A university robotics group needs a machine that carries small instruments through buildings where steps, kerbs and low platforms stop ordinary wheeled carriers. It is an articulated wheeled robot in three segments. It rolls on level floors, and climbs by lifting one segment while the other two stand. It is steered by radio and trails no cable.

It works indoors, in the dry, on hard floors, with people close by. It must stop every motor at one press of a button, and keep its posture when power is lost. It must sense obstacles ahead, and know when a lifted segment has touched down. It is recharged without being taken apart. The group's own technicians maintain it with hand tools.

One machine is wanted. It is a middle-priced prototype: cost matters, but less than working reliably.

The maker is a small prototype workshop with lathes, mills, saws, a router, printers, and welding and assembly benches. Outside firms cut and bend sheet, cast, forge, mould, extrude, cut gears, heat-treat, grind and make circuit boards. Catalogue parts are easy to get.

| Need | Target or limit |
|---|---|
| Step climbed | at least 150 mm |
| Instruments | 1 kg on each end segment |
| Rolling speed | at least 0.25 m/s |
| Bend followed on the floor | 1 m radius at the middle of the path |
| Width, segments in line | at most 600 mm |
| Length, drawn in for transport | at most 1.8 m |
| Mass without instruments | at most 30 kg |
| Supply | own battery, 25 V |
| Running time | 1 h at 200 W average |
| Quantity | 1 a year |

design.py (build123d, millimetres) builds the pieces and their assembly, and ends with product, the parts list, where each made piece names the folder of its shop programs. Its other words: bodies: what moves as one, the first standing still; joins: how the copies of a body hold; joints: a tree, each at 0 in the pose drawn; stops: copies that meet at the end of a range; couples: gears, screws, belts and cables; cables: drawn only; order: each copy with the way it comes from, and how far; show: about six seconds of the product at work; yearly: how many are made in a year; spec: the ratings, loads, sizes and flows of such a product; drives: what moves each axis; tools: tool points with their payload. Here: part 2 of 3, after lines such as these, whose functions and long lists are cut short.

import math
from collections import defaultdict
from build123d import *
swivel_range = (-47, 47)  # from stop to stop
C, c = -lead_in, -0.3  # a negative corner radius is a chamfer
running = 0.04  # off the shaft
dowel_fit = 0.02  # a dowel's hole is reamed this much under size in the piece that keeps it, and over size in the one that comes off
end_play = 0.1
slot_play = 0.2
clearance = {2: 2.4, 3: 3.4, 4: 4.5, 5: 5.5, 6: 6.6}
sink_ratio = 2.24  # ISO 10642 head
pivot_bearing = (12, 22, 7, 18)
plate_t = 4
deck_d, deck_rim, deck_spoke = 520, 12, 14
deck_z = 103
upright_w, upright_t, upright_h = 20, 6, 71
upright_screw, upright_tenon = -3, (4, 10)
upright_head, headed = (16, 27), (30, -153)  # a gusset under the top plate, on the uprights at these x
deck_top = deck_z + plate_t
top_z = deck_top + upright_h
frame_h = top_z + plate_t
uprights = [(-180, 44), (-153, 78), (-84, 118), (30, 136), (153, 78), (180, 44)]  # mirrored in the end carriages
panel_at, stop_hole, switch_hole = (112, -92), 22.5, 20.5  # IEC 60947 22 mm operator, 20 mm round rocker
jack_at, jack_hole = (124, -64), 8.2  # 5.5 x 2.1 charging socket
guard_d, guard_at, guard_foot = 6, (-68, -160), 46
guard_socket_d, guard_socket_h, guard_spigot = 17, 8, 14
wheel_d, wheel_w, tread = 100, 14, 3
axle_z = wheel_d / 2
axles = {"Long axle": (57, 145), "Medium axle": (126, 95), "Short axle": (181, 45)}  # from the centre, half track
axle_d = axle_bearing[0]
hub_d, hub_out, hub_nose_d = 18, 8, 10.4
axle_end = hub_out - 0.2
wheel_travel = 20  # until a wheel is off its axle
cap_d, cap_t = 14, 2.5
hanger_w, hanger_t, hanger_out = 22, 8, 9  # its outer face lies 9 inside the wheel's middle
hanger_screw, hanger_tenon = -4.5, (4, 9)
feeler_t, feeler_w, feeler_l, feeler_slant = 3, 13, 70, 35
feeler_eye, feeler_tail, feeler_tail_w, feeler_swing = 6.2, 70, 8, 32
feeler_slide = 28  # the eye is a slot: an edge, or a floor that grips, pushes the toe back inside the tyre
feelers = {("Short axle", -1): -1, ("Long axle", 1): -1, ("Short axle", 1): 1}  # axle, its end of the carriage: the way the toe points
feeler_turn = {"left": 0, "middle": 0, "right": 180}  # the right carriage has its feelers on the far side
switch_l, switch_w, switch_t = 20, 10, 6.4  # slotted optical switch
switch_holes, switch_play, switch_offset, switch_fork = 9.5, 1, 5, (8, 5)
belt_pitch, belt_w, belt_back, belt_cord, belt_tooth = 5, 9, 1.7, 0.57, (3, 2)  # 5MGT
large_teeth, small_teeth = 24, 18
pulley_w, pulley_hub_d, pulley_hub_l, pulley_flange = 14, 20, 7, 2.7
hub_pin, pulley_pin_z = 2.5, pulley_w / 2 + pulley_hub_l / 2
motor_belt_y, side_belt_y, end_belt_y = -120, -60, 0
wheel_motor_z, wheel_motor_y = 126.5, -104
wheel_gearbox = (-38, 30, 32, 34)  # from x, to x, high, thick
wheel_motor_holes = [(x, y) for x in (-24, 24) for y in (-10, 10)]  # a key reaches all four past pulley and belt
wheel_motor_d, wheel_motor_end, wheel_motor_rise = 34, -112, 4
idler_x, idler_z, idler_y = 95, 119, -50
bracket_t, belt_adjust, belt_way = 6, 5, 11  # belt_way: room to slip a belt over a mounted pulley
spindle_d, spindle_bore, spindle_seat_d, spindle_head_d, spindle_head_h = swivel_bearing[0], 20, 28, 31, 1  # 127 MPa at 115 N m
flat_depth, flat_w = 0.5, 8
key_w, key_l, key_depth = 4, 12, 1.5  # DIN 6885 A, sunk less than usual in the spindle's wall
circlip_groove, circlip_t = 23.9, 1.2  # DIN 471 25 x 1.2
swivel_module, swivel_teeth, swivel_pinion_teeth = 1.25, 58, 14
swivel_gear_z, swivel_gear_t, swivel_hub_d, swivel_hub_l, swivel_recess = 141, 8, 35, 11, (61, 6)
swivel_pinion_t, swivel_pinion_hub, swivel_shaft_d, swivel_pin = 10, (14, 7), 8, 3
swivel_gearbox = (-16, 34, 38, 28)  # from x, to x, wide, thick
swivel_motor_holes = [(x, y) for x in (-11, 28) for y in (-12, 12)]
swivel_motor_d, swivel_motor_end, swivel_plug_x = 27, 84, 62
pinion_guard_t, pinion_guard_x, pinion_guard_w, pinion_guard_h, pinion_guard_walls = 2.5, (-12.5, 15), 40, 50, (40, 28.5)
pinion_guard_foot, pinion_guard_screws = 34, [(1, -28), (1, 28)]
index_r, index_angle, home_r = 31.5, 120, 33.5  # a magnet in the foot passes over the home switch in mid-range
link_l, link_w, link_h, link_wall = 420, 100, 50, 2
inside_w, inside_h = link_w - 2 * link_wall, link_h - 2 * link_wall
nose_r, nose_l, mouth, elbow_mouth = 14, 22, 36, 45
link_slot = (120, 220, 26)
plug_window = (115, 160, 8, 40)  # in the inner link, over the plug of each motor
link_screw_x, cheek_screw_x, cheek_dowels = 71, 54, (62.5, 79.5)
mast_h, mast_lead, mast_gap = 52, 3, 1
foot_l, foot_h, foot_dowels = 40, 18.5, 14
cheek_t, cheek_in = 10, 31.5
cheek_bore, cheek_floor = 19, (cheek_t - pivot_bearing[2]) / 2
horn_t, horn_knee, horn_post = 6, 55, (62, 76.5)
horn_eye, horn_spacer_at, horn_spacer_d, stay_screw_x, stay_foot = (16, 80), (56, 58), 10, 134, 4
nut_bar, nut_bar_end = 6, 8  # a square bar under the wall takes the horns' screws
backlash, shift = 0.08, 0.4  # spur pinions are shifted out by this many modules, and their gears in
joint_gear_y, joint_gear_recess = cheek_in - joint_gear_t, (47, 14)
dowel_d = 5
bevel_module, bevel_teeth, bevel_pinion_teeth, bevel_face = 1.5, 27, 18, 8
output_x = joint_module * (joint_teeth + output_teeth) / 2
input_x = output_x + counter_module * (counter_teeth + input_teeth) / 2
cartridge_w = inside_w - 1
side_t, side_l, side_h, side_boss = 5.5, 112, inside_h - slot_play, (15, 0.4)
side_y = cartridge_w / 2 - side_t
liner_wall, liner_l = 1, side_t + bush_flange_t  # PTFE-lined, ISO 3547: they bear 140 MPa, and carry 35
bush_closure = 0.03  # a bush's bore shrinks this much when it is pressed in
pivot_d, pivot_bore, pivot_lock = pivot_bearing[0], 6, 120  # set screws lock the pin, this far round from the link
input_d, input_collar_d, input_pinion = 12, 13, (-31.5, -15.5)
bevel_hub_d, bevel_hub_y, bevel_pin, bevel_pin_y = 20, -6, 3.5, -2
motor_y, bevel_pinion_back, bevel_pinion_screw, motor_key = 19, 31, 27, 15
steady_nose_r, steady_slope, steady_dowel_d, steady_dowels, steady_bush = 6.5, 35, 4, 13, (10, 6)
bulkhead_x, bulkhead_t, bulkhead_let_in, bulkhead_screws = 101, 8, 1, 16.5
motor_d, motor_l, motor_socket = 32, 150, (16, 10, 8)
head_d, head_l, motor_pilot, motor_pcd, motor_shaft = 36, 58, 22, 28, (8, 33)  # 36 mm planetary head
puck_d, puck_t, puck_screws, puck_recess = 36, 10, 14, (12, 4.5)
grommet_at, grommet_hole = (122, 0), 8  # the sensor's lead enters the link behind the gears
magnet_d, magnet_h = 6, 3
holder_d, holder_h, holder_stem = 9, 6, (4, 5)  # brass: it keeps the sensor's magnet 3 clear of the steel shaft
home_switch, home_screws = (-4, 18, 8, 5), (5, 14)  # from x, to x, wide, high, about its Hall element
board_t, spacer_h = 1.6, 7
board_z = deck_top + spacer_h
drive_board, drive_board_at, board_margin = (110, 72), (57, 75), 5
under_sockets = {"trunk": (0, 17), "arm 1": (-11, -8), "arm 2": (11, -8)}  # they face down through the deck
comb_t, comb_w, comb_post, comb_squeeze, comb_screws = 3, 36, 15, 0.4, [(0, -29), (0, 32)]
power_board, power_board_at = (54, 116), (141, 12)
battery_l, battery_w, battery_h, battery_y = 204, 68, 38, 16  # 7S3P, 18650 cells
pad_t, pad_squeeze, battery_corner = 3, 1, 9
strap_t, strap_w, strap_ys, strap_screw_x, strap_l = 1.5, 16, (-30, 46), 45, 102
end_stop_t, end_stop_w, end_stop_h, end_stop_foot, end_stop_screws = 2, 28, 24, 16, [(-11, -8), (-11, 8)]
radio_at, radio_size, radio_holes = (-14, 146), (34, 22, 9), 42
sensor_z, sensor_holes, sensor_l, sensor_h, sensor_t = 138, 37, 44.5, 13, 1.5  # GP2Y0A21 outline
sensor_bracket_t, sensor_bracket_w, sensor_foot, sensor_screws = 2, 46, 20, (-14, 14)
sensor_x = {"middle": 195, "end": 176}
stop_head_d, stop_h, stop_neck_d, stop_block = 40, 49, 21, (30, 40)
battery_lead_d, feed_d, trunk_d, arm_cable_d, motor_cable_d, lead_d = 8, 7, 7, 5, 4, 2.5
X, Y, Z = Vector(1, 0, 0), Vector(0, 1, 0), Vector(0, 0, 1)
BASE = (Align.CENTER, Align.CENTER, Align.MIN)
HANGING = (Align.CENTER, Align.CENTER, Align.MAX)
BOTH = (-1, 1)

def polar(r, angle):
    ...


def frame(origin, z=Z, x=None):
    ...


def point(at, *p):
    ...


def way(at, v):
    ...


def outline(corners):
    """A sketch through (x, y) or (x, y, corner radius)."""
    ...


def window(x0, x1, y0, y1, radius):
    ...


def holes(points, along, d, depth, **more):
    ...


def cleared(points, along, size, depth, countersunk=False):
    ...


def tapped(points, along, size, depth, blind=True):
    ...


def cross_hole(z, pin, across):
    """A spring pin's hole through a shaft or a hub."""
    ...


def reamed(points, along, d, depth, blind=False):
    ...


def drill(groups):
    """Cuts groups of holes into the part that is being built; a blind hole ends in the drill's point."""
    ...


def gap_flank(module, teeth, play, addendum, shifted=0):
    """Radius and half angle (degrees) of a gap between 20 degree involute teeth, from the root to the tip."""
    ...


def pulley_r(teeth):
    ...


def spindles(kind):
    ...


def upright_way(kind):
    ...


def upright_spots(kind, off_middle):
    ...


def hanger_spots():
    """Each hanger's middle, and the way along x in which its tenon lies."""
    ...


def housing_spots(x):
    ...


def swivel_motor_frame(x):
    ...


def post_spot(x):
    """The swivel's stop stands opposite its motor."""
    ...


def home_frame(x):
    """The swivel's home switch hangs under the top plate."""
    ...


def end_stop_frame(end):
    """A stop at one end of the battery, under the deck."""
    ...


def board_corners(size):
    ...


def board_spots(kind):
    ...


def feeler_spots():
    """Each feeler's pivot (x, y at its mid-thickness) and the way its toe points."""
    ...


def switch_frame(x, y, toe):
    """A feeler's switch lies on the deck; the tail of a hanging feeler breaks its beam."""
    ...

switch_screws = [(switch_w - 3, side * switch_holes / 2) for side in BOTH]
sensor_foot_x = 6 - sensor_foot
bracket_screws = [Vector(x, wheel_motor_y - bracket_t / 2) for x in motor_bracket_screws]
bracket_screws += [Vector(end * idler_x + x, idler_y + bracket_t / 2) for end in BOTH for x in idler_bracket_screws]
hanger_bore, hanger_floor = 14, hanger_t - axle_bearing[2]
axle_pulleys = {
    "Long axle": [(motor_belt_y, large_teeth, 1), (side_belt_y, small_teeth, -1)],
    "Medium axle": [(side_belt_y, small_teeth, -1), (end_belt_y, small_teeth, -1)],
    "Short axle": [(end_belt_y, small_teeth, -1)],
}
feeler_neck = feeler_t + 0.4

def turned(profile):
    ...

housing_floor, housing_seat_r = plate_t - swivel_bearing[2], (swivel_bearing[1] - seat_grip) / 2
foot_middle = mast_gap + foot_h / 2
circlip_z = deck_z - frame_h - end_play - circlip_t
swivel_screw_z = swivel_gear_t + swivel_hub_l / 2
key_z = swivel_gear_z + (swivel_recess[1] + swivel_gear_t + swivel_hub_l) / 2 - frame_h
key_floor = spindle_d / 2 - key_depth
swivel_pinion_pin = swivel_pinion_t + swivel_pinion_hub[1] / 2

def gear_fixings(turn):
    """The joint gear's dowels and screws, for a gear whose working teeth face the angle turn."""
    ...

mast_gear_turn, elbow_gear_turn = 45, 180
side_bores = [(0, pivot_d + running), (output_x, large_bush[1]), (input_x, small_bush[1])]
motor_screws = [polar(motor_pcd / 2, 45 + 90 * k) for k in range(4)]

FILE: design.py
holder_profile = [
    (0, -holder_stem[1]), ((holder_stem[0] - running) / 2, -holder_stem[1], c), ((holder_stem[0] - running) / 2, 0),
    (holder_d / 2, 0), (holder_d / 2, holder_h, c), (0, holder_h),
]
magnet_pocket = holes([(0, 0, holder_h)], -Z, magnet_d + 0.1, magnet_h)


def make_magnet_holder():
    with BuildPart() as part:
        add(turned(holder_profile))
        drill([magnet_pocket])
    return part.part


# ================================================================ links
# A link's origin is its first pivot. Cartridges as they lie in it:
cartridge_in_link = {
    "shoulder": Rot(180, 0, 0),
    "elbow": Pos(link_l, 0, 0) * Rot(0, 180, 0),
    "wrist": Pos(link_l, 0, 0) * Rot(0, 0, 180),
}
plate_middle, cheek_middle = side_y + side_t / 2, cheek_in + cheek_t / 2
fork_end = 28
wall_z = inside_h / 2


def nose(lower_mouth):
    """The side wall's end round a pivot, from the upper wall to the lower."""
    return [
        (mouth, link_h / 2), (mouth, wall_z), (mouth - 3, wall_z), (nose_l, nose_r, 10), (-nose_r, nose_r, nose_r),
        (-nose_r, -nose_r, nose_r), (nose_l, -nose_r, 10), (lower_mouth - 3, -wall_z), (lower_mouth, -wall_z), (lower_mouth, -link_h / 2),
    ]


def far_end(corners):
    return [(link_l - x, *rest) for x, *rest in reversed(corners)]


fork_mouth = [(fork_end, link_h / 2), (fork_end, -11, 6), (elbow_mouth - 2, -wall_z), (elbow_mouth + 1, -wall_z), (elbow_mouth + 1, -link_h / 2)]
inner_link_side = nose(mouth) + far_end(nose(elbow_mouth))
outer_link_side = fork_mouth + far_end(nose(mouth))


def link_holes(joints):
    """The holes of a tube that carries these joints' cartridges, each in the wall that it enters."""
    drilled = []
    for joint in joints:
        at = cartridge_in_link[joint]
        spot = lambda *p: point(at, p)
        for side in BOTH:
            for x, d in side_bores:
                drilled.append(holes([spot(x, side * link_w / 2, 0)], way(at, -side * Y), d if x else pivot_d + slot_play, link_wall))
            drilled.append(cleared([spot(link_screw_x, y * plate_middle, side * link_h / 2) for y in BOTH], way(at, -side * Z), 3, link_wall))
        if joint != "wrist":
            drilled.append(tapped([spot(output_x, -link_w / 2, side * puck_screws) for side in BOTH], way(at, Y), 3, link_wall, blind=False))
            drilled.append(holes([spot(grommet_at[0], -link_w / 2, grommet_at[1])], way(at, Y), grommet_hole, link_wall))
    return drilled


inner_link_holes = link_holes(("shoulder", "elbow")) + [
    cleared([(link_l - stay_screw_x, y * plate_middle, link_h / 2) for y in BOTH], -Z, 3, link_wall)
]
outer_link_holes = link_holes(("wrist",)) + [
    cleared([(x, y * plate_middle, link_h / 2) for x in (link_screw_x, stay_screw_x) for y in BOTH], -Z, 3, link_wall),
    *[
        cleared([(x, y * cheek_middle, side * link_h / 2) for x in (cheek_screw_x, link_screw_x) for y in BOTH], -side * Z, 3, link_wall)
        for side in BOTH
    ],
    reamed([(x, cheek_middle, link_h / 2) for x in cheek_dowels], -Z, dowel_d + dowel_fit, link_h),
]
# The motors' plugs are reached through these openings in the upper wall: from x, to x, from y, to y, corner radius.
inner_link_windows = [(*plug_window, 8), (link_l - plug_window[1], link_l - plug_window[0], -plug_window[3], -plug_window[2], 8)]
outer_link_windows = [(*link_slot[:2], -link_slot[2] / 2, link_slot[2] / 2, 12)]


def link(side_view, windows, drilled):
    with BuildPart() as part:
        with BuildSketch(Plane.XZ):
            add(outline(side_view))
        extrude(amount=link_w / 2, both=True)
        Box(3 * link_l, inside_w, inside_h, mode=Mode.SUBTRACT)
        with BuildSketch(Plane.XY.offset(wall_z)):
            for sides in windows:
                add(window(*sides))
        extrude(amount=link_wall, mode=Mode.SUBTRACT)
        drill(drilled)
    return part.part


def make_inner_link():
    return link(inner_link_side, inner_link_windows, inner_link_holes)


def make_outer_link():
    return link(outer_link_side, outer_link_windows, outer_link_holes)


nut_bar_span = (-nut_bar_end, stay_screw_x - link_screw_x + nut_bar_end)
nut_bar_holes = [tapped([(x, 0, 0) for x in (0, stay_screw_x - link_screw_x)], -Z, 3, nut_bar, blind=False)]


def make_nut_bar():
    with BuildPart() as part:
        with Locations((sum(nut_bar_span) / 2, 0, 0)):
            Box(nut_bar_span[1] - nut_bar_span[0], nut_bar, nut_bar, align=HANGING)
        drill(nut_bar_holes)
    return part.part


horn_holes = [
    cleared([(link_screw_x, horn_knee, horn_t / 2)], -Y, 3, horn_knee - link_h / 2),
    cleared([(stay_screw_x, link_h / 2 + stay_foot, horn_t / 2)], -Y, 3, stay_foot),
    cleared([horn_spacer_at], Z, 3, horn_t),
    holes([horn_eye], Z, 5, horn_t),
]


def make_horn():
    """A horn with its stay; the origin is the elbow's pivot."""
    (front, back), base, toe = horn_post, link_h / 2, stay_screw_x + 6
    corners = [
        (front, base), (back, base), (back, 47, 2), (toe - 16, base), (toe, base), (toe, base + stay_foot),
        (toe - 12, base + stay_foot, 2), (back, horn_knee - 2), (back, horn_knee), (back - 9, horn_knee),
        (back - 9, horn_knee + 4, 2), (14, 88, 5.5), (8, 77, 5.5), (front, 47, 6),
    ]
    with BuildPart() as part:
        extrude(outline(corners), amount=horn_t, dir=Z)
        drill(horn_holes)
    return part.part


horn_spacer_end = plate_middle - horn_t / 2
horn_spacer_profile = [(0, -horn_spacer_end), (horn_spacer_d / 2, -horn_spacer_end, C), (horn_spacer_d / 2, horn_spacer_end, C), (0, horn_spacer_end)]
horn_spacer_holes = [tapped([(0, 0, side * horn_spacer_end)], -side * Z, 3, 8) for side in BOTH]


def make_horn_spacer():
    with BuildPart() as part:
        with BuildSketch(Plane.XZ):
            add(outline(horn_spacer_profile))
        revolve(axis=Axis.Z)
        drill(horn_spacer_holes)
    return part.part


# ================================================================ circuit boards
board_hole, board_corner_r = 3.2, 2


def bare_board(size):
    with BuildPart() as part:
        with BuildSketch():
            RectangleRounded(*size, board_corner_r)
            with Locations(*board_corners(size)):
                Circle(board_hole / 2, mode=Mode.SUBTRACT)
        extrude(amount=board_t)
    return part.part


def make_drive_board():
    return bare_board(drive_board)


def make_power_board():
    return bare_board(power_board)


combed = {"trunk": trunk_d, "arm 1": arm_cable_d, "arm 2": arm_cable_d}


def make_cable_comb():
    """The cables from the spindle snap in below their plugs; the origin is the drive board's."""
    with BuildPart() as part:
        with BuildSketch():
            add(window(-comb_w / 2, comb_w / 2, comb_screws[0][1] + 10, comb_screws[1][1] - 5, 3))
            add(window(-6, 6, comb_screws[0][1] - 5, comb_screws[1][1] + 5, 3))
            for socket_name, d in combed.items():
                x, y = under_sockets[socket_name]
                with Locations(Pos(x, y) * Rot(0, 0, 90 if x < 0 else -90)):
                    Circle((d - comb_squeeze) / 2, mode=Mode.SUBTRACT)
                    Polygon((-0.35 * d, 0), (0.35 * d, 0), (0.35 * d, d), (d, 3 * d), (-d, 3 * d), (-0.35 * d, d), align=None, mode=Mode.SUBTRACT)
            with Locations(*comb_screws):
                Circle(clearance[3] / 2, mode=Mode.SUBTRACT)
        extrude(amount=comb_t)
    return part.part


# ================================================================ bought parts
screw_heads = {  # across, high
    "ISO4762": {2: (3.8, 2), 3: (5.5, 3), 4: (7, 4), 5: (8.5, 5)},
    "ISO7380": {3: (5.7, 1.65), 4: (7.6, 2.2)},
}
hex_keys = {"ISO4762": {2: 1.5, 3: 2.5, 4: 3, 5: 4}, "ISO7380": {3: 2, 4: 2.5}, "ISO10642": {3: 2, 4: 2.5, 6: 4}, "ISO4026": {3: 1.5, 4: 2, 5: 2.5}}
screw_kinds = {"Cap screw": "ISO4762", "Button screw": "ISO7380", "Countersunk screw": "ISO10642", "Set screw": "ISO4026"}


def screw_sizes(name):
    kind, size = name.rsplit(" M", 1)
    return screw_kinds[kind], *(int(v) for v in size.split("x"))


def make_screw(name):
    standard, d, length = screw_sizes(name)
    if standard in screw_heads:
        across, top = screw_heads[standard][d]
        crown = [(across / 2, top, -0.1 * d)] if standard == "ISO4762" else [(across / 2, 0.2 * top), (0.4 * across, 0.7 * top), (0.26 * across, top)]
        head = [(d / 2, 0), (across / 2, 0), *crown]
    else:
        top, sink = 0, sink_ratio * d / 2
        head = [(d / 2, d / 2 - sink), (sink, 0)] if standard == "ISO10642" else [(d / 2, 0)]
    with BuildPart() as part:
        with BuildSketch(Plane.XZ):
            add(outline([(0, -length), (d / 2, -length, -0.12 * d), *head, (0, top)]))
        revolve(axis=Axis.Z)
        with BuildSketch(Plane.XY.offset(top)):
            RegularPolygon(hex_keys[standard][d] / 2, 6, major_radius=False)
        extrude(amount=-0.4 * d, mode=Mode.SUBTRACT)
    return part.part


def make_dowel(d, length):
    r = (d + 0.01) / 2  # m6
    return turned([(0, 0), (r, 0, -0.1 * d), (r, length, -0.1 * d), (0, length)])


def make_spring_pin(d, length):
    with BuildPart() as part:
        add(turned([(0.3 * d, 0), (d / 2, 0, -0.1 * d), (d / 2, length, -0.1 * d), (0.3 * d, length)]))
        Box(0.1 * d, d, length, align=(Align.CENTER, Align.MIN, Align.MIN), mode=Mode.SUBTRACT)
    return part.part


lock_nuts = {3: (5.5, 2.4, 4), 5: (8, 4.7, 6.2)}  # across the flats, the hexagon's height, the whole height


def make_lock_nut(d):
    flats, hexagon, high = lock_nuts[d]
    with BuildPart() as part:
        with BuildSketch():
            RegularPolygon(flats / 2, 6, major_radius=False)
        extrude(amount=hexagon)
        Cylinder(flats / 2 - 0.15, high, align=BASE)
        Cylinder(d / 2, high, align=BASE, mode=Mode.SUBTRACT)
    return part.part


def make_key():
    with BuildPart() as part:
        with BuildSketch():
            SlotOverall(key_l, key_w)
        extrude(amount=key_w)
    return part.part


def liner(outside, length):
    bore = outside - 2 * liner_wall
    return turned([(bore / 2 + running / 4, 0, c), (outside / 2, 0, c), (outside / 2, length, c), (bore / 2 + running / 4, length, c)])


def make_steady_bush():
    return liner(*steady_bush)


def make_liner(bush):
    return liner(bush[0] + bush_closure, liner_l)


def make_pivot_ball():
    with BuildPart() as part:
        with Locations((0, 0, cheek_t / 2)):
            Sphere(pivot_bearing[3] / 2)
        Cylinder(pivot_bearing[3], cheek_t, align=BASE, mode=Mode.INTERSECT)
        Cylinder(pivot_d / 2, cheek_t, align=BASE, mode=Mode.SUBTRACT)
    return part.part


def make_pivot_race():
    _, outside, width, ball = pivot_bearing
    with BuildPart() as part:
        add(turned([(pivot_d / 2, cheek_floor), (outside / 2, cheek_floor, c), (outside / 2, cheek_floor + width, c), (pivot_d / 2, cheek_floor + width)]))
        with Locations((0, 0, cheek_t / 2)):
            Sphere(ball / 2 + 0.02, mode=Mode.SUBTRACT)
    return part.part


def make_inner_ring(bearing):
    bore, _, width, shoulder = bearing
    return turned([(bore / 2, 0, c), (shoulder / 2, 0), (shoulder / 2, width), (bore / 2, width, c)])


def make_outer_ring(bearing):
    _, outside, width, shoulder = bearing
    return turned([(shoulder / 2 + 0.05, 0), (outside / 2, 0, c), (outside / 2, width, c), (shoulder / 2 + 0.05, width)])


def make_circlip():
    with BuildPart() as part:
        with BuildSketch():
            with Locations((0.6, 0)):
                Circle(circlip_groove / 2 + 2.4)
            Circle(circlip_groove / 2, mode=Mode.SUBTRACT)
            with Locations((-circlip_groove / 2, 0)):
                Rectangle(6, 2, mode=Mode.SUBTRACT)
        extrude(amount=circlip_t)
    return part.part


def make_magnet():
    with BuildPart() as part:
        Cylinder(magnet_d / 2, magnet_h, align=BASE)
    return part.part


def spacer(high):
    return turned([(board_hole / 2, 0), (3, 0), (3, high), (board_hole / 2, high)])


def make_board_spacer():
    return spacer(spacer_h)


def make_comb_spacer():
    return spacer(comb_post)


idler_hub_d = 10


def pulley(teeth, bore, hub):
    r, half = pulley_r(teeth), pulley_w / 2
    boss = [(pulley_hub_d / 2, half), (pulley_hub_d / 2, half + pulley_hub_l), (bore / 2, half + pulley_hub_l)] if hub else [(bore / 2, half)]
    rim = [(r + pulley_flange, -half), (r + pulley_flange, 1 - half), (r, 1 - half), (r, half - 1), (r + pulley_flange, half - 1), (r + pulley_flange, half)]
    with BuildPart() as part:
        with BuildSketch(Plane.XZ):
            add(outline([(bore / 2, -half), *rim, *boss]))
        revolve(axis=Axis.Z)
        with BuildSketch():
            with PolarLocations(r, teeth):
                SlotOverall(2 * belt_tooth[1], belt_tooth[0])
        extrude(amount=half - 1, both=True, mode=Mode.SUBTRACT)
        drill([cross_hole(pulley_pin_z, hub_pin, pulley_hub_d)] if hub else [])
    return part.part


def make_large_pulley():
    return pulley(large_teeth, axle_d, True)


def make_small_pulley():
    return pulley(small_teeth, axle_d, True)


def make_idler():
    return pulley(large_teeth, idler_hub_d + end_play, False)


idler_stud_end = idler_y - side_belt_y
idler_stud_holes = [tapped([(0, 0, idler_stud_end)], -Z, 5, 12)]


def make_idler_stud():
    with BuildPart() as part:
        with Locations((0, 0, idler_stud_end)):
            Cylinder(idler_hub_d / 2, idler_stud_end + pulley_w / 2 + 1, align=HANGING)
            Cylinder(7, idler_stud_end - pulley_w / 2 - end_play, align=HANGING)
        with Locations((0, 0, -pulley_w / 2 - end_play)):
            Cylinder(7, 1, align=HANGING)
        drill(idler_stud_holes)
    return part.part


axle_x = [x for x, _ in axles.values()]
belts = {  # pulleys counter-clockwise: x, z, teeth
    "Motor belt": [(-axle_x[0], axle_z, large_teeth), (axle_x[0], axle_z, large_teeth), (0, wheel_motor_z, large_teeth)],
    "Side belt": [(axle_x[0], axle_z, small_teeth), (axle_x[1], axle_z, small_teeth), (idler_x, idler_z, large_teeth)],
    "End belt": [(axle_x[1], axle_z, small_teeth), (axle_x[2], axle_z, small_teeth)],
}


def belt_line(pulleys, lift):
    """What a line encloses that runs round the pulleys, lift above their teeth."""
    rounds = [(Vector(x, z), pulley_r(teeth) + lift) for x, z, teeth in pulleys]
    runs = []
    for (a, ra), (b, rb) in zip(rounds, rounds[1:] + rounds[:1]):
        out = (b - a).normalized().rotate(Axis.Z, -math.degrees(math.acos((ra - rb) / (b - a).length)))
        runs.append((a + out * ra, b + out * rb))
    with BuildSketch() as sketch:
        with BuildLine():
            for (start, end), (following, _) in zip(runs, runs[1:] + runs[:1]):
                Line(start, end)
                TangentArc(end, following, tangent=end - start)
        make_face()
    return sketch.sketch


def make_belt(name):  # its back, without the teeth
    with BuildPart() as part:
        with BuildSketch():
            add(belt_line(belts[name], belt_back))
            add(belt_line(belts[name], 0), mode=Mode.SUBTRACT)
        extrude(amount=belt_w / 2, both=True)
    return part.part


def bevel_gear(teeth, mate, bore, hub_d, back, drilled, keyed=False):
    """A straight bevel gear with its apex at the origin and its hub toward -z."""
    cone = math.atan2(teeth, mate)
    distance = bevel_module * math.hypot(teeth, mate) / 2
    toe = 1 - bevel_face / distance
    down, out = Vector(math.sin(cone), 0, -math.cos(cone)), Vector(math.cos(cone), 0, math.sin(cone))
    tip, root = (down * distance + out * bevel_module * k for k in (1, -2))
    inner = (down * distance - out * bevel_module * 1.5) * toe
    section = [(bore / 2, -back), (hub_d / 2, -back), (hub_d / 2, root.Z - 1), (max(root.X, hub_d / 2 + 0.1), root.Z - 1)]
    section += [(tip.X, tip.Z), (tip.X * toe, tip.Z * toe), (inner.X, inner.Z), (bore / 2, inner.Z)]
    # The gap of the equivalent spur gear, wrapped on the back cone and drawn in toward the apex.
    virtual = teeth / math.cos(cone)
    flank = gap_flank(bevel_module, virtual, 2 * backlash, 1.3)
    gap = []
    for r, half in [(r, -half) for r, half in flank] + flank[::-1]:
        gap.append((down * distance + out * (r - bevel_module * virtual / 2)).rotate(Axis.Z, half / math.cos(cone)))
    gap = [p * (1.15 * distance / p.dot(down)) for p in gap]
    cutter = Solid(Shell([Face(Wire.make_polygon(points)) for points in [gap, *([p, q, Vector()] for p, q in zip(gap[1:] + gap[:1], gap))]])).fix()
    with BuildPart() as part:
        with BuildSketch(Plane.XZ):
            add(outline(section))
        revolve(axis=Axis.Z)
        with PolarLocations(0, teeth, start_angle=180 / teeth):
            add(cutter, mode=Mode.SUBTRACT)
        if keyed:
            with Locations((-bore / 2, 0, -back)):
                Box(2.8, 3, back, align=BASE, mode=Mode.SUBTRACT)  # DIN 6885, 3 x 3
        drill(drilled)
    return part.part


bevel_wheel_holes = [cross_hole(bevel_pin_y - motor_y, bevel_pin, bevel_hub_d)]
bevel_pinion_holes = [tapped([(motor_shaft[0], 0, -bevel_pinion_screw)], -X, 3, motor_shaft[0], blind=False)]


def make_bevel_wheel():
    return bevel_gear(bevel_teeth, bevel_pinion_teeth, input_d, bevel_hub_d, motor_y - bevel_hub_y, bevel_wheel_holes)


def make_bevel_pinion():
    return bevel_gear(bevel_pinion_teeth, bevel_teeth, motor_shaft[0], 2 * motor_shaft[0], bevel_pinion_back, bevel_pinion_holes, keyed=True)


arm_motor_holes = [tapped(motor_screws, -Z, 3, 6)]
output_depth = 12  # how far a gearmotor's output reaches into its case


def make_arm_motor():
    """Planetary head, motor, brake and encoder, behind the mounting face at z = 0."""
    r = motor_d / 2
    section = [
        (6.05, 2), (motor_pilot / 2 - running / 2, 2, c), (motor_pilot / 2 - running / 2, 0), (head_d / 2, 0, C), (head_d / 2, -head_l),
        (r - 1, -head_l), (r - 1, -117), (r, -117), (r, -136), (r - 1, -136), (r - 1, -motor_l, -1), (0, -motor_l), (0, -output_depth), (6.05, -output_depth),
    ]
    with BuildPart() as part:
        with BuildSketch(Plane.XZ):
            add(outline(section))
        revolve(axis=Axis.Z)
        with Locations((0, 0, -motor_l)):
            Box(*motor_socket, align=HANGING)
        drill(arm_motor_holes)
    return part.part


def make_arm_motor_output():
    d, length = motor_shaft
    collar = bulkhead_x + bulkhead_t - input_x - bevel_pinion_back
    with BuildPart() as part:
        with BuildSketch(Plane.XZ):
            add(outline([(0, end_play - output_depth), (6, end_play - output_depth), (6, collar), (d / 2, collar), (d / 2, length, C), (0, length)]))
        revolve(axis=Axis.Z)
        with Locations((-d / 2, 0, collar + 1)):
            Box(2.4, 3, motor_key, align=BASE)
    return part.part


def pinned_shaft(d, pin, pin_z, length):
    with BuildPart() as part:
        with BuildSketch(Plane.XZ):
            add(outline([(0, end_play - output_depth), (d / 2, end_play - output_depth), (d / 2, length, C), (0, length)]))
        revolve(axis=Axis.Z)
        drill([cross_hole(pin_z, pin, d)])
    return part.part


wheel_motor_threads = [tapped(wheel_motor_holes, -Z, 4, 8)]


def make_wheel_motor():
    """Worm gearbox behind the mounting face at z = 0; motor and encoder lie along -x."""
    x0, x1, high, thick = wheel_gearbox
    with BuildPart() as part:
        extrude(window(x0, x1, -high / 2, high / 2, 5), amount=thick, dir=-Z)
        with Locations(frame((x0 + 2, wheel_motor_rise, -thick / 2), -X)):
            Cylinder(wheel_motor_d / 2 - 0.5, x0 - wheel_motor_end - 10, align=BASE)
            Cylinder(wheel_motor_d / 2 - 2, x0 - wheel_motor_end + 2, align=BASE)
        with Locations((wheel_motor_end + 6, wheel_motor_rise + wheel_motor_d / 2 - 4, -thick / 2)):
            Box(8, 8, 14)
        Cylinder((axle_d + end_play) / 2, output_depth, align=HANGING, mode=Mode.SUBTRACT)
        drill(wheel_motor_threads)
    return part.part


def make_wheel_motor_output():
    belt_z = wheel_motor_y - motor_belt_y
    return pinned_shaft(axle_d, hub_pin, belt_z + pulley_pin_z, belt_z + pulley_w / 2 + pulley_hub_l)


swivel_motor_threads = [tapped(swivel_motor_holes, -Z, 3, 8)]


def make_swivel_motor():
    """Worm gearbox that hangs under z = 0, with its output downward."""
    x0, x1, wide, thick = swivel_gearbox
    with BuildPart() as part:
        extrude(window(x0, x1, -wide / 2, wide / 2, 3), amount=thick, dir=-Z)
        with Locations(frame((x1, 0, -thick / 2), X)):
            Cylinder(swivel_motor_d / 2, swivel_motor_end - x1, align=BASE)
        with Locations((swivel_plug_x, 0, -thick / 2)):
            Box(12, wide - 2, 7)
        with Locations((0, 0, -thick)):
            Cylinder((swivel_shaft_d + end_play) / 2, output_depth, align=BASE, mode=Mode.SUBTRACT)
        drill(swivel_motor_threads)
    return part.part


swivel_pinion_gap = 1


def make_swivel_motor_output():
    return pinned_shaft(swivel_shaft_d, swivel_pin, swivel_pinion_gap + swivel_pinion_pin, swivel_pinion_gap + swivel_pinion_t + swivel_pinion_hub[1])


def make_angle_sensor():
    """The magnet turns in the recess in its back."""
    r, deep = puck_recess[0] / 2, puck_recess[1]
    with BuildPart() as part:
        with BuildSketch(Plane.XZ):
            add(outline([(0, deep), (r, deep), (r, 0), (puck_d / 2, 0), (puck_d / 2, puck_t, C), (7, puck_t), (7, puck_t + 1.5, C), (0, puck_t + 1.5)]))
        revolve(axis=Axis.Z)
        drill([cleared([(0, side * puck_screws, 0) for side in BOTH], Z, 3, puck_t)])
    return part.part


def make_grommet():
    r, lip = grommet_hole / 2, 1.5
    outside = [(r + lip, lip, C), (r + lip, 0), (r, 0), (r, -link_wall), (r + lip, -link_wall), (r + lip, -link_wall - lip, C)]
    return turned([(r - lip, lip, C), *outside, (r - lip, -link_wall - lip, C)])


def make_home_switch():
    x0, x1, wide, high = home_switch
    with BuildPart() as part:
        extrude(window(x0, x1, -wide / 2, wide / 2, 1), amount=high, dir=Z)
        drill([cleared([(x, 0, 0) for x in home_screws], Z, 3, high)])
    return part.part


radio_ear = 2


def make_radio():
    with BuildPart() as part:
        with BuildSketch():
            SlotCenterToCenter(radio_holes, 8)
        extrude(amount=radio_ear)
        Box(*radio_size, align=BASE)
        with Locations((-radio_size[0] / 2 + 6, 5, 0)):
            Cylinder(3, 36, align=BASE)  # aerial
        drill([cleared([(side * radio_holes / 2, 0, 0) for side in BOTH], Z, 3, radio_ear)])
    return part.part


jack_thread, jack_l = 8, 13


def make_charging_socket():
    r = jack_thread / 2
    return turned([(0, -jack_l), (3.25, -jack_l), (3.25, -8), (r, -8), (r, 0), (5, 0), (5, 2), (2.8, 2), (2.8, -7), (0, -7)])


def make_feeler_sensor():
    with BuildPart() as part:
        Box(switch_w, switch_l, switch_t, align=(Align.MIN, Align.CENTER, Align.CENTER))
        with Locations((0, switch_offset, 0)):
            Box(switch_fork[0], switch_l - 2 * switch_offset, switch_t, align=(Align.MAX, Align.CENTER, Align.CENTER))
            Box(*switch_fork, switch_t, align=(Align.MAX, Align.CENTER, Align.CENTER), mode=Mode.SUBTRACT)
        drill([cleared([(*p, -switch_t / 2) for p in switch_screws], Z, 2, switch_t)])
    return part.part


def make_range_sensor():
    with BuildPart() as part:
        with BuildSketch():
            SlotOverall(sensor_l, 7.5)
        extrude(amount=sensor_t)
        Box(29.5, sensor_h, 7, align=BASE)
        Box(29.5, 8.5, 12, align=BASE)
        with GridLocations(20, 0, 2, 1):
            Cylinder(3.2, 13.5, align=BASE)
        drill([cleared([(side * sensor_holes / 2, 0, 0) for side in BOTH], Z, 3, sensor_t)])
    return part.part


def make_battery():
    with BuildPart() as part:
        Box(battery_w, battery_l, battery_h, align=HANGING)
        fillet(part.edges().filter_by(Axis.Y), battery_corner)
    return part.part


nut_t = 4
stop_thread, switch_thread, switch_deep = 22, 20, 24


def make_stop_button():
    """The operator's neck, standing on the panel at z = 0."""
    r = stop_thread / 2
    return turned([(0, -16), (r, -16, C), (r, 0), (14, 0), (14, 4, -1), (stop_neck_d / 2, 4), (stop_neck_d / 2, stop_h - 17), (0, stop_h - 17)])


def make_stop_head():
    r = stop_head_d / 2
    return turned([(0, stop_h - 17), (stop_neck_d / 2, stop_h - 17), (r, stop_h - 7, 2), (r - 2, stop_h - 3, 3), (8, stop_h, 20), (0, stop_h)])


def make_stop_contact():
    with BuildPart() as part:
        with Locations((0, 0, -16)):
            Box(stop_block[0], stop_block[0], stop_block[1] - 16, align=HANGING)
        fillet(part.edges().filter_by(Axis.Z), 3)
    return part.part


def make_panel_nut(thread):
    with BuildPart() as part:
        with BuildSketch():
            RegularPolygon(thread / 2 + (4 if thread > jack_thread else 2), 8)
            Circle(thread / 2, mode=Mode.SUBTRACT)
        extrude(amount=nut_t)
    return part.part


def make_master_switch():
    r = switch_thread / 2
    with BuildPart() as part:
        with BuildSketch(Plane.XZ):
            add(outline([(0, -switch_deep), (r - 1, -switch_deep), (r - 1, -14), (r, -14), (r, 0), (r + 2.5, 0), (r + 2.5, 2, -1), (0, 2)]))
        revolve(axis=Axis.Z)
        with BuildSketch(Plane.XZ):
            Polygon((-7, 2), (7, 2), (7, 5.5), (0, 3), (-7, 2.5), align=None)
        extrude(amount=5, both=True)
    return part.part


# ================================================================ layout
places, bodies = defaultdict(list), defaultdict(list)
joins, joints, couples, stops, drives, cables = [], [], [], [], [], []


def put(piece, body, at):
    """Places one more copy of a piece, and gives its name."""
    places[piece].append(at)
    bodies[body].append(name := f"{piece}-{len(places[piece])}")
    return name


def step(copies, at=None, side=Z, travel=0):
    """A step of assembly: the copies come from that side of the frame at."""
    copies = [copies] if isinstance(copies, str) else copies
    return {"put": copies, "from": way(at, side), "travel": travel} if at else {"put": copies}


def group(name, steps, at, side, travel):
    return [{"group": name, "steps": steps}, step(f"@{name}", at, side, travel)]


def fasten(screw, body, spots, reach=3):
    return step([put(screw, body, at) for at in spots], spots[0], Z, screw_sizes(screw)[2] + reach)


def hinge(name, on, moves, at, axis, limits=None, **more):
    joints.append({"name": name, "type": "hinge", "on": on, "moves": moves, "at": at.position, "axis": way(at, axis), **more})
    if limits:
        joints[-1]["range"] = [round(v, 1) for v in limits]


def mesh_angle(angle, teeth, mate):
    """How a gear stands that lies on +x of its driver."""
    return 180 + 180 / mate - angle * teeth / mate


def press_bearing(code, seat, body, shaft_body, at):
    """A bearing in its seat: the step that presses it in, and its inner ring."""
    outer, inner = put(f"{code} outer ring", body, at), put(f"{code} inner ring", shaft_body, at)
    joins.append([outer, seat, "press"])
    return step([outer, inner], at, Z, 10), inner


def press_pins(dowel, body, spots, travel, *parts):
    pins = [put(dowel, body, at) for at in spots]
    joins.extend([pin, part, "press"] for pin in pins for part in parts)
    return step(pins, spots[0], Z, travel)


def cross_pin(body, at, d, across, *parts):
    """A spring pin through a hub and its shaft; at lies on their axis."""
    return press_pins(f"Spring pin {d}x{across}", body, [at * frame((-across / 2, 0, 0), X, Z)], across + 2, *parts)


# ---------------------------------------------------------------- running gear
def pulley_pin(body, shaft, name, at):
    return cross_pin(body, at * Pos(0, 0, pulley_pin_z), hub_pin, pulley_hub_d, shaft, name)


def fit_feeler(name, at, spot, deck_name, cap):
    """A feeler hangs with its tail in its switch, or the floor holds its toe up."""
    (x, y, toe), lifted = spot, name == "middle"
    swing = 0 if lifted else math.degrees(math.acos((axle_z - feeler_w / 2) / feeler_l)) - feeler_slant
    pivot = at * frame((x, y + toe * feeler_t / 2, axle_z), -toe * Y, toe * X) * Rot(0, 0, swing)
    body = f"{name} feeler {feeler_spots().index(spot) + 1}"
    feeler = put("Feeler", body, pivot)
    limits = {"turn": [round(-swing, 1), round(feeler_swing - swing, 1)], "slide": [0, feeler_slide]}
    joints.append({
        "name": body, "type": "turn-slide", "on": f"{name} carriage", "moves": body, "at": pivot.position, "range": limits, "holds_by": "load",
        "axis": way(pivot, Vector(polar(1, feeler_slant + 90))), "about": way(pivot, Z),
        **({} if lifted else {"after": {f"{name} shoulder": 6, f"{name} wrist": -6}}),
    })
    for move, stop in (("turn", deck_name), ("slide", cap)):
        stops.extend({"joint": f"{body}.{move}", "at": limit, "between": [feeler, stop]} for limit in limits[move])
    return feeler


def axle_body(name, piece, end):
    return f"{name} axle {sorted(side * v for v in axle_x for side in BOTH).index(end * axles[piece][0]) + 1}"


def on_axle(at, piece, end, y, side):
    return at * frame((end * axles[piece][0], y, axle_z), side * Y, -X)


def fit_axle(name, at, piece, end, pulleys):
    """One axle is built on the bench from its middle outward, and set into the deck's slots: those steps, and the one that screws it down."""
    (x, track), fixed, body = axles[piece], f"{name} carriage", axle_body(name, piece, end)
    shaft, mounted, screws = put(piece, body, on_axle(at, piece, end, 0, 1)), {}, []
    hinge(body, fixed, body, on_axle(at, piece, end, 0, 1), Z)
    from_end = lambda y: (at, Y if y > 0 else -Y, track + axle_end - abs(y) + pulley_w)
    for k, (_, y, tenon) in enumerate(spot for spot in hanger_spots() if spot[0] == end * x):
        seat = at * frame((end * x, y + tenon * hanger_t / 2, axle_z), -tenon * Y, tenon * X)
        hanger = put("Hanger", fixed, seat)
        pressing, ring = press_bearing("688", hanger, fixed, body, seat * Pos(0, 0, hanger_floor))
        joins.append([ring, shaft, "press"])  # size for size; a sleeve pushes the inner ring, and the axle's other end stands on the anvil
        mounted[y] = group(f"{body} hanger {k + 1}", [step(hanger), pressing], *from_end(y))
        screws.append(at * Pos(end * x + tenon * hanger_screw, y, deck_top))
    for y, _, hub in axle_pulleys[piece]:
        mounted[y] = [step(pulleys[piece, end, y], *from_end(y)), pulley_pin(body, shaft, pulleys[piece, end, y], on_axle(at, piece, end, y, hub))]
    bench = [step(shaft), *(s for y in sorted(mounted, key=abs) for s in mounted[y])]
    return group(body, bench, at, -Z, deck_top), [fasten("Button screw M4x12", fixed, screws)]


def fit_wheel(name, at, piece, end, side, deck_name):
    body, hub = axle_body(name, piece, end), on_axle(at, piece, end, side * axles[piece][1], side)
    wheel, tyre = put("Wheel", body, hub), put("Tyre", body, hub)
    joins.append([tyre, wheel, "glue"])
    steps = group(f"{body} {'near' if side < 0 else 'far'} wheel", [step(wheel), step(tyre, hub, Z, wheel_w + 4)], hub, Z, wheel_travel)
    if piece == "Short axle" and side > 0:
        # It comes up inside the medium axle's hanger.
        steps[-1] = {"put": steps[-1]["put"], "path": [way(hub, Z * wheel_travel), way(at, -Z * wheel_d)]}
    feeling = side == (1 if feeler_turn[name] else -1) and (piece, -side * end) in feelers
    cap = put("Feeler cap" if feeling else "Hub cap", body, hub * Pos(0, 0, hub_out))
    if feeling:
        spot = feeler_spots()[list(feelers).index((piece, -side * end))]
        steps.append(step(fit_feeler(name, at * Rot(0, 0, feeler_turn[name]), spot, deck_name, cap), at, -Z, 25))
    screw, neck = ("Countersunk screw M3x12", feeler_neck) if feeling else ("Countersunk screw M3x10", 0)
    return [*steps, step(cap, hub, Z, 8), fasten(screw, body, [hub * Pos(0, 0, hub_out + neck + cap_t)])]

def fit_running_gear(name, at, deck_name):
    """The wheel motor, six axles and the five endless belts that join them: the steps until the belts are taut, and those after."""
    fixed, rotor = f"{name} carriage", f"{name} wheel motor"
    face = at * frame((0, wheel_motor_y, wheel_motor_z), -Y, X)
    motor = [put("Wheel motor", fixed, face), put("Wheel motor output", rotor, face)]
    hinge(rotor, fixed, rotor, face, -Z)
    hub = face * Pos(0, 0, wheel_motor_y - motor_belt_y)
    motor_pulley = put("Large pulley", rotor, hub)
    lower, upper = ([face * Pos(x, y, bracket_t) for x, y in wheel_motor_holes if y * side > 0] for side in BOTH)
    steps = group(rotor, [
        step(motor), step(put("Motor bracket", fixed, face), face, Z, 32), fasten("Button screw M4x12", fixed, upper),
        step(motor_pulley, hub, Z, 25), pulley_pin(rotor, motor[1], motor_pulley, hub),
    ], at, Z, 80)
    idlers = {}
    for end in BOTH:
        body, hub = f"{name} idler {1 + (end > 0)}", at * frame((end * idler_x, side_belt_y, idler_z), Y, -X)
        idlers[end] = body, put("Idler", body, hub)
        hinge(body, fixed, body, hub, Z)
        steps += group(body, [
            step(put("Idler bracket", fixed, hub * Pos(0, 0, idler_stud_end))), step([put("Idler stud", fixed, hub), idlers[end][1]], hub, -Z, 5),
            fasten("Cap screw M5x16", fixed, [hub * Pos(0, 0, idler_stud_end + bracket_t)]),
        ], at, Z, 80)
    steps.append(fasten("Button screw M3x10", fixed, [at * frame((p.X, p.Y, deck_z), -Z) for p in bracket_screws]))

    pulleys = {
        (piece, end, y): put("Large pulley" if teeth == large_teeth else "Small pulley", axle_body(name, piece, end), on_axle(at, piece, end, y, hub))
        for piece in axles for end in BOTH for y, teeth, hub in axle_pulleys[piece]
    }
    on = lambda piece, end, y: (axle_body(name, piece, end), pulleys[piece, end, y])

    def belt(piece, y, end, driver, follower, *upper):
        """An endless belt is slipped over the ends of its two axles while their hangers are still loose, and then over the pulley above the deck."""
        copy = put(piece, fixed, at * frame((0, y, 0), -end * Y, end * X))
        couples.extend({"follows": body, "drive": driver[0], "between": [wheel, driver[1]], "belt": copy} for body, wheel in (follower, *upper))
        return {"put": [copy], "in_place": "threaded"}

    # The end belts run on fixed centres; the idlers and the motor tension the others.
    belting = {
        "Short axle": [belt("End belt", end_belt_y, end, on("Medium axle", end, end_belt_y), on("Short axle", end, end_belt_y)) for end in BOTH],
        "Medium axle": [belt("Side belt", side_belt_y, end, on("Long axle", end, side_belt_y), on("Medium axle", end, side_belt_y), idlers[end]) for end in BOTH],
        "Long axle": [belt("Motor belt", motor_belt_y, 1, on("Long axle", 1, motor_belt_y), on("Long axle", -1, motor_belt_y), (rotor, motor_pulley))],
    }
    setting, screwing, wheels = {}, {}, {}
    for piece in belting:
        setting[piece], screwing[piece] = (sum(both, []) for both in zip(*[fit_axle(name, at, piece, end, pulleys) for end in BOTH]))
        wheels[piece] = [[s for end in BOTH for s in fit_wheel(name, at, piece, end, side, deck_name)] for side in BOTH]
    # A near wheel goes on before the next axle's pulley bars its way. An end belt is too short to pass a wheel, so the far wheel follows the belt.
    steps += setting["Short axle"]
    for piece, inner in (("Short axle", "Medium axle"), ("Medium axle", "Long axle")):
        near, far = wheels[piece]
        steps += [*near, *setting[inner], *belting[piece], *screwing[piece], *far]
    steps += [*belting["Long axle"], *screwing["Long axle"]]
    # The self-locking worm holds the wheels when power is lost.
    drives.append({"joint": axle_body(name, "Long axle", 1), "by": motor, "rated": 2.5, "peak": 3.7, "speed": 342, "brake": True})
    return [*steps, fasten("Button screw M4x12", fixed, lower, deck_d / 2 + wheel_motor_y)], sum(wheels["Long axle"], [])


# ---------------------------------------------------------------- masts and swivels
def fit_cheek(piece, body, pin_body, at, gear_at=None):
    """A cheek with its bearing and, on one side of each fork, the joint gear."""
    cheek = put(piece, body, at)
    pressing, ring = press_bearing("GE12", cheek, body, pin_body, at)
    steps, gear = [step(cheek), pressing], None
    if gear_at:
        gear, (dowels, screws) = put("Joint gear", body, gear_at), gear_fixings(0)
        steps += [
            press_pins("Dowel 5x18", body, [gear_at * Pos(*p, joint_gear_recess[1]) for p in dowels], 20, cheek), step(gear, gear_at, -Z, 16),
            fasten("Cap screw M4x16", body, [gear_at * frame((*p, joint_gear_recess[1]), -Z) for p in screws]),
        ]
    return cheek, ring, gear, steps


def fit_mast(name, at, link_body, gear_side, facing):
    """A forked mast on its spindle; at is its foot on the top plate, and in mid-range it faces this way along its carriage."""
    body, pivot = f"{name} mast", at * Pos(mast_lead, 0, mast_h)
    foot, spindle = put("Mast foot", body, at), put("Spindle", body, at)
    joins.append([spindle, foot, "press"])
    screw = at * frame((flat_depth - spindle_seat_d / 2 - 6, 0, foot_middle), -X)
    magnet = put("Index magnet", body, at * Pos(*polar(facing * index_r, index_angle), mast_gap))
    joins.append([magnet, foot, "glue"])
    steps = [step(foot), step(magnet, at, -Z, 5), step(spindle, at, Z, 110), fasten("Set screw M5x6", body, [screw])]
    mast = {"name": name, "body": body, "at": at, "pivot": pivot, "foot": foot, "spindle": spindle, "rings": [], "steps": steps}
    teeth_way = Vector(1, 0, 0).rotate(Axis.Y, -mast_gear_turn)
    for side, piece in ((-1, "Right mast cheek"), (1, "Left mast cheek")):
        gear_at = pivot * frame((0, side * joint_gear_y, 0), side * Y, teeth_way) if side == gear_side else None
        cheek, ring, gear, fitting = fit_cheek(piece, body, link_body, pivot * frame((0, side * cheek_in, 0), side * Y, -side * X), gear_at)
        face = at * frame((0, side * (cheek_in + cheek_t), foot_middle), side * Y, X)
        steps.append(press_pins("Dowel 5x20", body, [face * Pos(x * foot_dowels, 0, -20) for x in BOTH], 14, foot))
        steps += [*group(f"{name} {piece.lower()}", fitting, face, Z, 14), fasten("Countersunk screw M6x20", body, [face])]
        mast["rings"].append(ring)
        if gear:
            mast.update(gear=gear, gear_at=gear_at)
    return mast


def fit_home_switch(body, at):
    screws = [at * Pos(x, 0, home_switch[3]) for x in home_screws]
    return [step(put("Home switch", body, at), at, Z, 8), fasten("Button screw M3x8", body, screws)]


def fit_swivel(name, at, x, mast):
    """Bearings, gears and motor of one mast: the steps on the deck, under the top plate, and the last one."""
    fixed, body, rotor = f"{name} carriage", mast["body"], f"{mast['name']} swivel motor"
    housings = []
    for label, seat, z in (("lower", at * frame((x, 0, deck_top), -Z, -X), deck_z), ("upper", at * Pos(x, 0, top_z), frame_h)):
        housing = put("Bearing housing", fixed, seat)
        pressing, ring = press_bearing("6805", housing, fixed, body, seat * Pos(0, 0, housing_floor))
        joins.append([ring, mast["spindle"], "press"])
        screws = [at * frame((*p, z), Z if label == "upper" else -Z) for p in housing_spots(x)]
        housings.append([*group(f"{body} {label} housing", [step(housing), pressing], seat, -Z, 8), fasten("Countersunk screw M3x10", fixed, screws)])

    case = at * swivel_motor_frame(x)
    mast_way = way(case.inverse() * mast["at"], X)
    turn = mesh_angle(math.degrees(math.atan2(mast_way.Y, mast_way.X)), swivel_teeth, swivel_pinion_teeth)
    output = case * frame((0, 0, -swivel_gearbox[3]), -Z, polar(1, turn))
    hub = output * Pos(0, 0, swivel_pinion_gap)
    motor = [put("Swivel motor", fixed, case), put("Swivel motor output", rotor, output)]
    pinion = put("Swivel pinion", rotor, hub)
    gear_at = mast["at"] * Pos(0, 0, swivel_gear_z - frame_h)
    gear, key_at = put("Swivel gear", body, gear_at), mast["at"] * frame((key_floor, 0, key_z), X, Z)
    post_at = at * Pos(post_spot(x))
    post = fasten("Cap screw M5x12", fixed, [post_at])
    top = [
        post, step(put("Post nut", fixed, post_at * frame((0, 0, -plate_t), -Z)), at, -Z, 10), *fit_home_switch(fixed, at * home_frame(x)),
        *housings[1], step(motor, at, -Z, 5), fasten("Countersunk screw M3x10", fixed, [case * Pos(*p, plate_t) for p in swivel_motor_holes]),
        step(pinion, hub, Z, 20), cross_pin(rotor, hub * Pos(0, 0, swivel_pinion_pin), swivel_pin, swivel_pinion_hub[0], motor[1], pinion),
        *group(body, mast["steps"], at, Z, 90), step(put("Key", body, key_at), key_at, Z, 4), step(gear, at, -Z, 62),
        fasten("Set screw M4x6", body, [gear_at * frame((flat_depth - spindle_d / 2 - 6, 0, swivel_screw_z), -X)]),
        step(put("Pinion guard", fixed, case), at, -Z, 60),
        fasten("Button screw M3x6", fixed, [case * frame((*p, -pinion_guard_t), -Z) for p in pinion_guard_screws]),
    ]
    circlip = put("Circlip", body, mast["at"] * Pos(0, 0, circlip_z))
    joins.append([circlip, mast["spindle"], "snap"])

    joint, ratio = f"{mast['name']} swivel", swivel_teeth / swivel_pinion_teeth
    limits = [v - mast["swivel"] for v in swivel_range]
    hinge(joint, *((fixed, body) if name == "middle" else (body, fixed)), mast["at"], Z, limits)
    stops.extend({"joint": joint, "at": limit, "between": [mast["foot"], *post["put"]]} for limit in limits)
    hinge(rotor, fixed, rotor, case, Z)
    couples.append({"follows": rotor, "drive": joint, "ratio": -ratio if name == "middle" else ratio, "between": [pinion, gear]})
    # The gearmotor's 8 N m (10.7 at the bridge's limit), geared 4.14 to 1 at 95 per cent, skids a loaded carriage round on the spot.
    drives.append({"joint": joint, "by": motor, "rated": 31, "peak": 42, "speed": 20, "brake": True})
    return housings[0], top, step(circlip, at, -Z, 8)


# ---------------------------------------------------------------- carriages
def fit_comb(body, at, middle):
    comb = at * Pos(*middle, deck_z - comb_post - comb_t)
    return [
        step([put("Comb spacer", body, comb * Pos(*p, comb_t)) for p in comb_screws], at, -Z, 10), step(put("Cable comb", body, comb), at, -Z, 10),
        fasten("Cap screw M3x25", body, [comb * frame(p, -Z) for p in comb_screws]),
    ]


def fit_electrics(name, at, kind, deck_name):
    body, steps = f"{name} carriage", []
    for spot in feeler_spots():
        switch = Rot(0, 0, feeler_turn[name]) * switch_frame(*spot)
        steps.append(step(put("Feeler sensor", body, at * switch), at, Z, 12))
        steps.append(fasten("Cap screw M2x10", body, [at * Pos(point(switch, p) + Z * switch_t / 2) for p in switch_screws]))
    for end in sensor_ends[name]:
        foot = at * frame((end * sensor_x[kind], 0, deck_top), Z, end * X)
        face = foot * frame((0, 0, sensor_z - deck_top), X, Y)
        steps += group(f"{name} range sensor {1 + (end > 0)}", [
            step(put("Sensor bracket", body, foot)), step(put("Range sensor", body, face), face, Z, 5),
            fasten("Button screw M3x8", body, [face * Pos(side * sensor_holes / 2, 0, sensor_t) for side in BOTH]),
            step([put("Lock nut", body, face * frame((side * sensor_holes / 2, 0, -sensor_bracket_t), -Z)) for side in BOTH], face, -Z, 22),
        ], at, Z, 80)
        steps.append(fasten("Button screw M3x6", body, [foot * Pos(sensor_foot_x, y, sensor_bracket_t) for y in sensor_screws]))
    for size, middle in board_spots(kind):
        board = at * Pos(*middle, board_z)
        steps += [
            step([put("Board spacer", body, board * Pos(*p, -spacer_h)) for p in board_corners(size)], at, Z, 10),
            step(put("Drive board" if size == drive_board else "Power board", body, board), at, Z, 70),
            fasten("Cap screw M3x12", body, [board * Pos(*p, board_t) for p in board_corners(size)]),
        ]
    if kind == "middle":
        radio, ends = at * Pos(*radio_at, deck_top), [at * end_stop_frame(end) for end in BOTH]
        steps += [
            step(put("Radio", body, radio), at, Z, 20), fasten("Button screw M3x6", body, [radio * Pos(side * radio_holes / 2, 0, radio_ear) for side in BOTH]),
            step([put("Battery stop", body, spot) for spot in ends], at, -Z, 20),
            fasten("Button screw M3x6", body, [spot * Pos(*p, end_stop_t) for spot in ends for p in end_stop_screws]),
        ]
        pad = put("Battery pad", body, at * Pos(0, battery_y, deck_z))
        battery = put("Battery", body, at * Pos(0, battery_y, deck_z - pad_t + pad_squeeze))
        joins.append([pad, deck_name, "glue"])
        straps = [at * Pos(0, y, deck_z) for y in strap_ys]
        steps += [step(pad, at, -Z, 30), step(battery, at, -Z, 60), step([put("Battery strap", body, spot) for spot in straps], at, -Z, 45)]
        steps.append(fasten("Button screw M3x6", body, [spot * frame((side * strap_screw_x, 0, -strap_t), -Z) for spot in straps for side in BOTH]))
    return steps


def fit_panel(name, at):
    """The master switch and the charging socket on the middle carriage, the stop button on the right one."""
    body, panel = f"{name} carriage", at * Pos(*panel_at, frame_h)
    under = panel * Pos(0, 0, -plate_t - nut_t)
    if name == "middle":
        jack = at * Pos(*jack_at, frame_h)
        return [
            step(put("Master switch", body, panel), at, Z, 28), step(put("Switch nut", body, under), at, -Z, 24),
            step(put("Charging socket", body, jack), at, Z, 15), step(put("Socket nut", body, jack * Pos(0, 0, -plate_t - nut_t)), at, -Z, 12),
        ]
    if name == "right":
        operator = [put("Stop button", body, panel), put("Stop head", body, panel)]
        return [step(operator, at, Z, 20), step(put("Stop nut", body, under), at, -Z, 14), step(put("Stop contact", body, panel), at, -Z, 5)]
    return []


def fit_uprights(body, at, kind, spots):
    turned_round = at * Rot(0, 0, 90 - 90 * upright_way(kind))
    feet = [(x, turned_round * frame((x, side * y + upright_t / 2, deck_top), -Y, X)) for x, y in spots for side in BOTH]
    posts = [put("Headed upright" if x in headed else "Upright", body, foot) for x, foot in feet]
    return [step(posts, at, Z, 6), fasten("Button screw M3x10", body, [foot * frame((upright_screw, -plate_t, upright_t / 2), -Y) for _, foot in feet])]


def fit_carriage(name, at, masts):
    kind, body = "middle" if name == "middle" else "end", f"{name} carriage"
    deck_name = put(f"{kind.capitalize()} deck", body, at * Pos(0, 0, deck_z))
    spots = [at * Pos(side * guard_at[0], side * guard_at[1]) for side in BOTH]
    sockets = [put("Guard socket", body, spot * frame((0, 0, deck_top + guard_socket_h), -Z)) for spot in spots]
    guards = [put("Guard rod", body, spot * Pos(0, 0, guard_foot)) for spot in spots]
    joins.extend(join for rod, seat in zip(guards, sockets) for join in ([seat, deck_name, "press"], [rod, seat, "press"]))
    # The headed uprights would be in the way of the motor's and the hangers' screws, and go in after them.
    plain, late = ([spot for spot in uprights if (spot[0] in headed) == head] for head in (False, True))
    steps = [step(deck_name), step(sockets, at, Z, 6), *fit_uprights(body, at, kind, plain)]
    steps += [s for size, middle in board_spots(kind) if size == drive_board for s in fit_comb(body, at, middle)]
    top = [step(put(f"{kind.capitalize()} top plate", body, at * Pos(0, 0, top_z))), *fit_panel(name, at)]
    circlips = []
    for x, mast in zip(spindles(kind), masts):
        lower, upper, circlip = fit_swivel(name, at, x, mast)
        steps, top, circlips = steps + lower, top + upper, circlips + [circlip]
    drive, wheels = fit_running_gear(name, at, deck_name)
    steps += [*drive, *fit_uprights(body, at, kind, late), *wheels, step(guards, at, Z, 72), *fit_electrics(name, at, kind, deck_name)]
    steps += group(f"{name} top", top, at, Z, 90)
    return [*steps, fasten("Button screw M3x10", body, [at * Pos(*p, frame_h) for p in upright_spots(kind, upright_screw)]), *circlips]


# ---------------------------------------------------------------- arms
duct_side = {"shoulder": 1, "elbow": -1, "wrist": -1}  # the cables pass under the shoulder's and the wrist's pin, and over the elbow's


def fit_angle_sensor(name, body, at, output_shaft, output_at):
    """The magnet on the end of an output shaft, the sensor over it, and the grommet of its lead."""
    slow, end = f"{name} output shaft", output_at * frame((0, 0, -cartridge_w / 2), -Z)
    holder, magnet = put("Magnet holder", slow, end), put("Magnet", slow, end * Pos(0, 0, holder_h - magnet_h))
    joins.extend([[holder, output_shaft, "glue"], [magnet, holder, "glue"]])
    face = at * frame((output_x, -link_w / 2, 0), -Y, X)
    return [
        step(holder, end, Z, 10), step(magnet, end, Z, 5), step(put("Elbow angle sensor" if "elbow" in name else "Angle sensor", body, face), face, Z, 8),
        fasten("Button screw M3x12", body, [face * Pos(0, side * puck_screws, puck_t) for side in BOTH]),
        step(put("Grommet", body, at * frame((grommet_at[0], -link_w / 2, grommet_at[1]), -Y)), face, Z, 6),
    ]
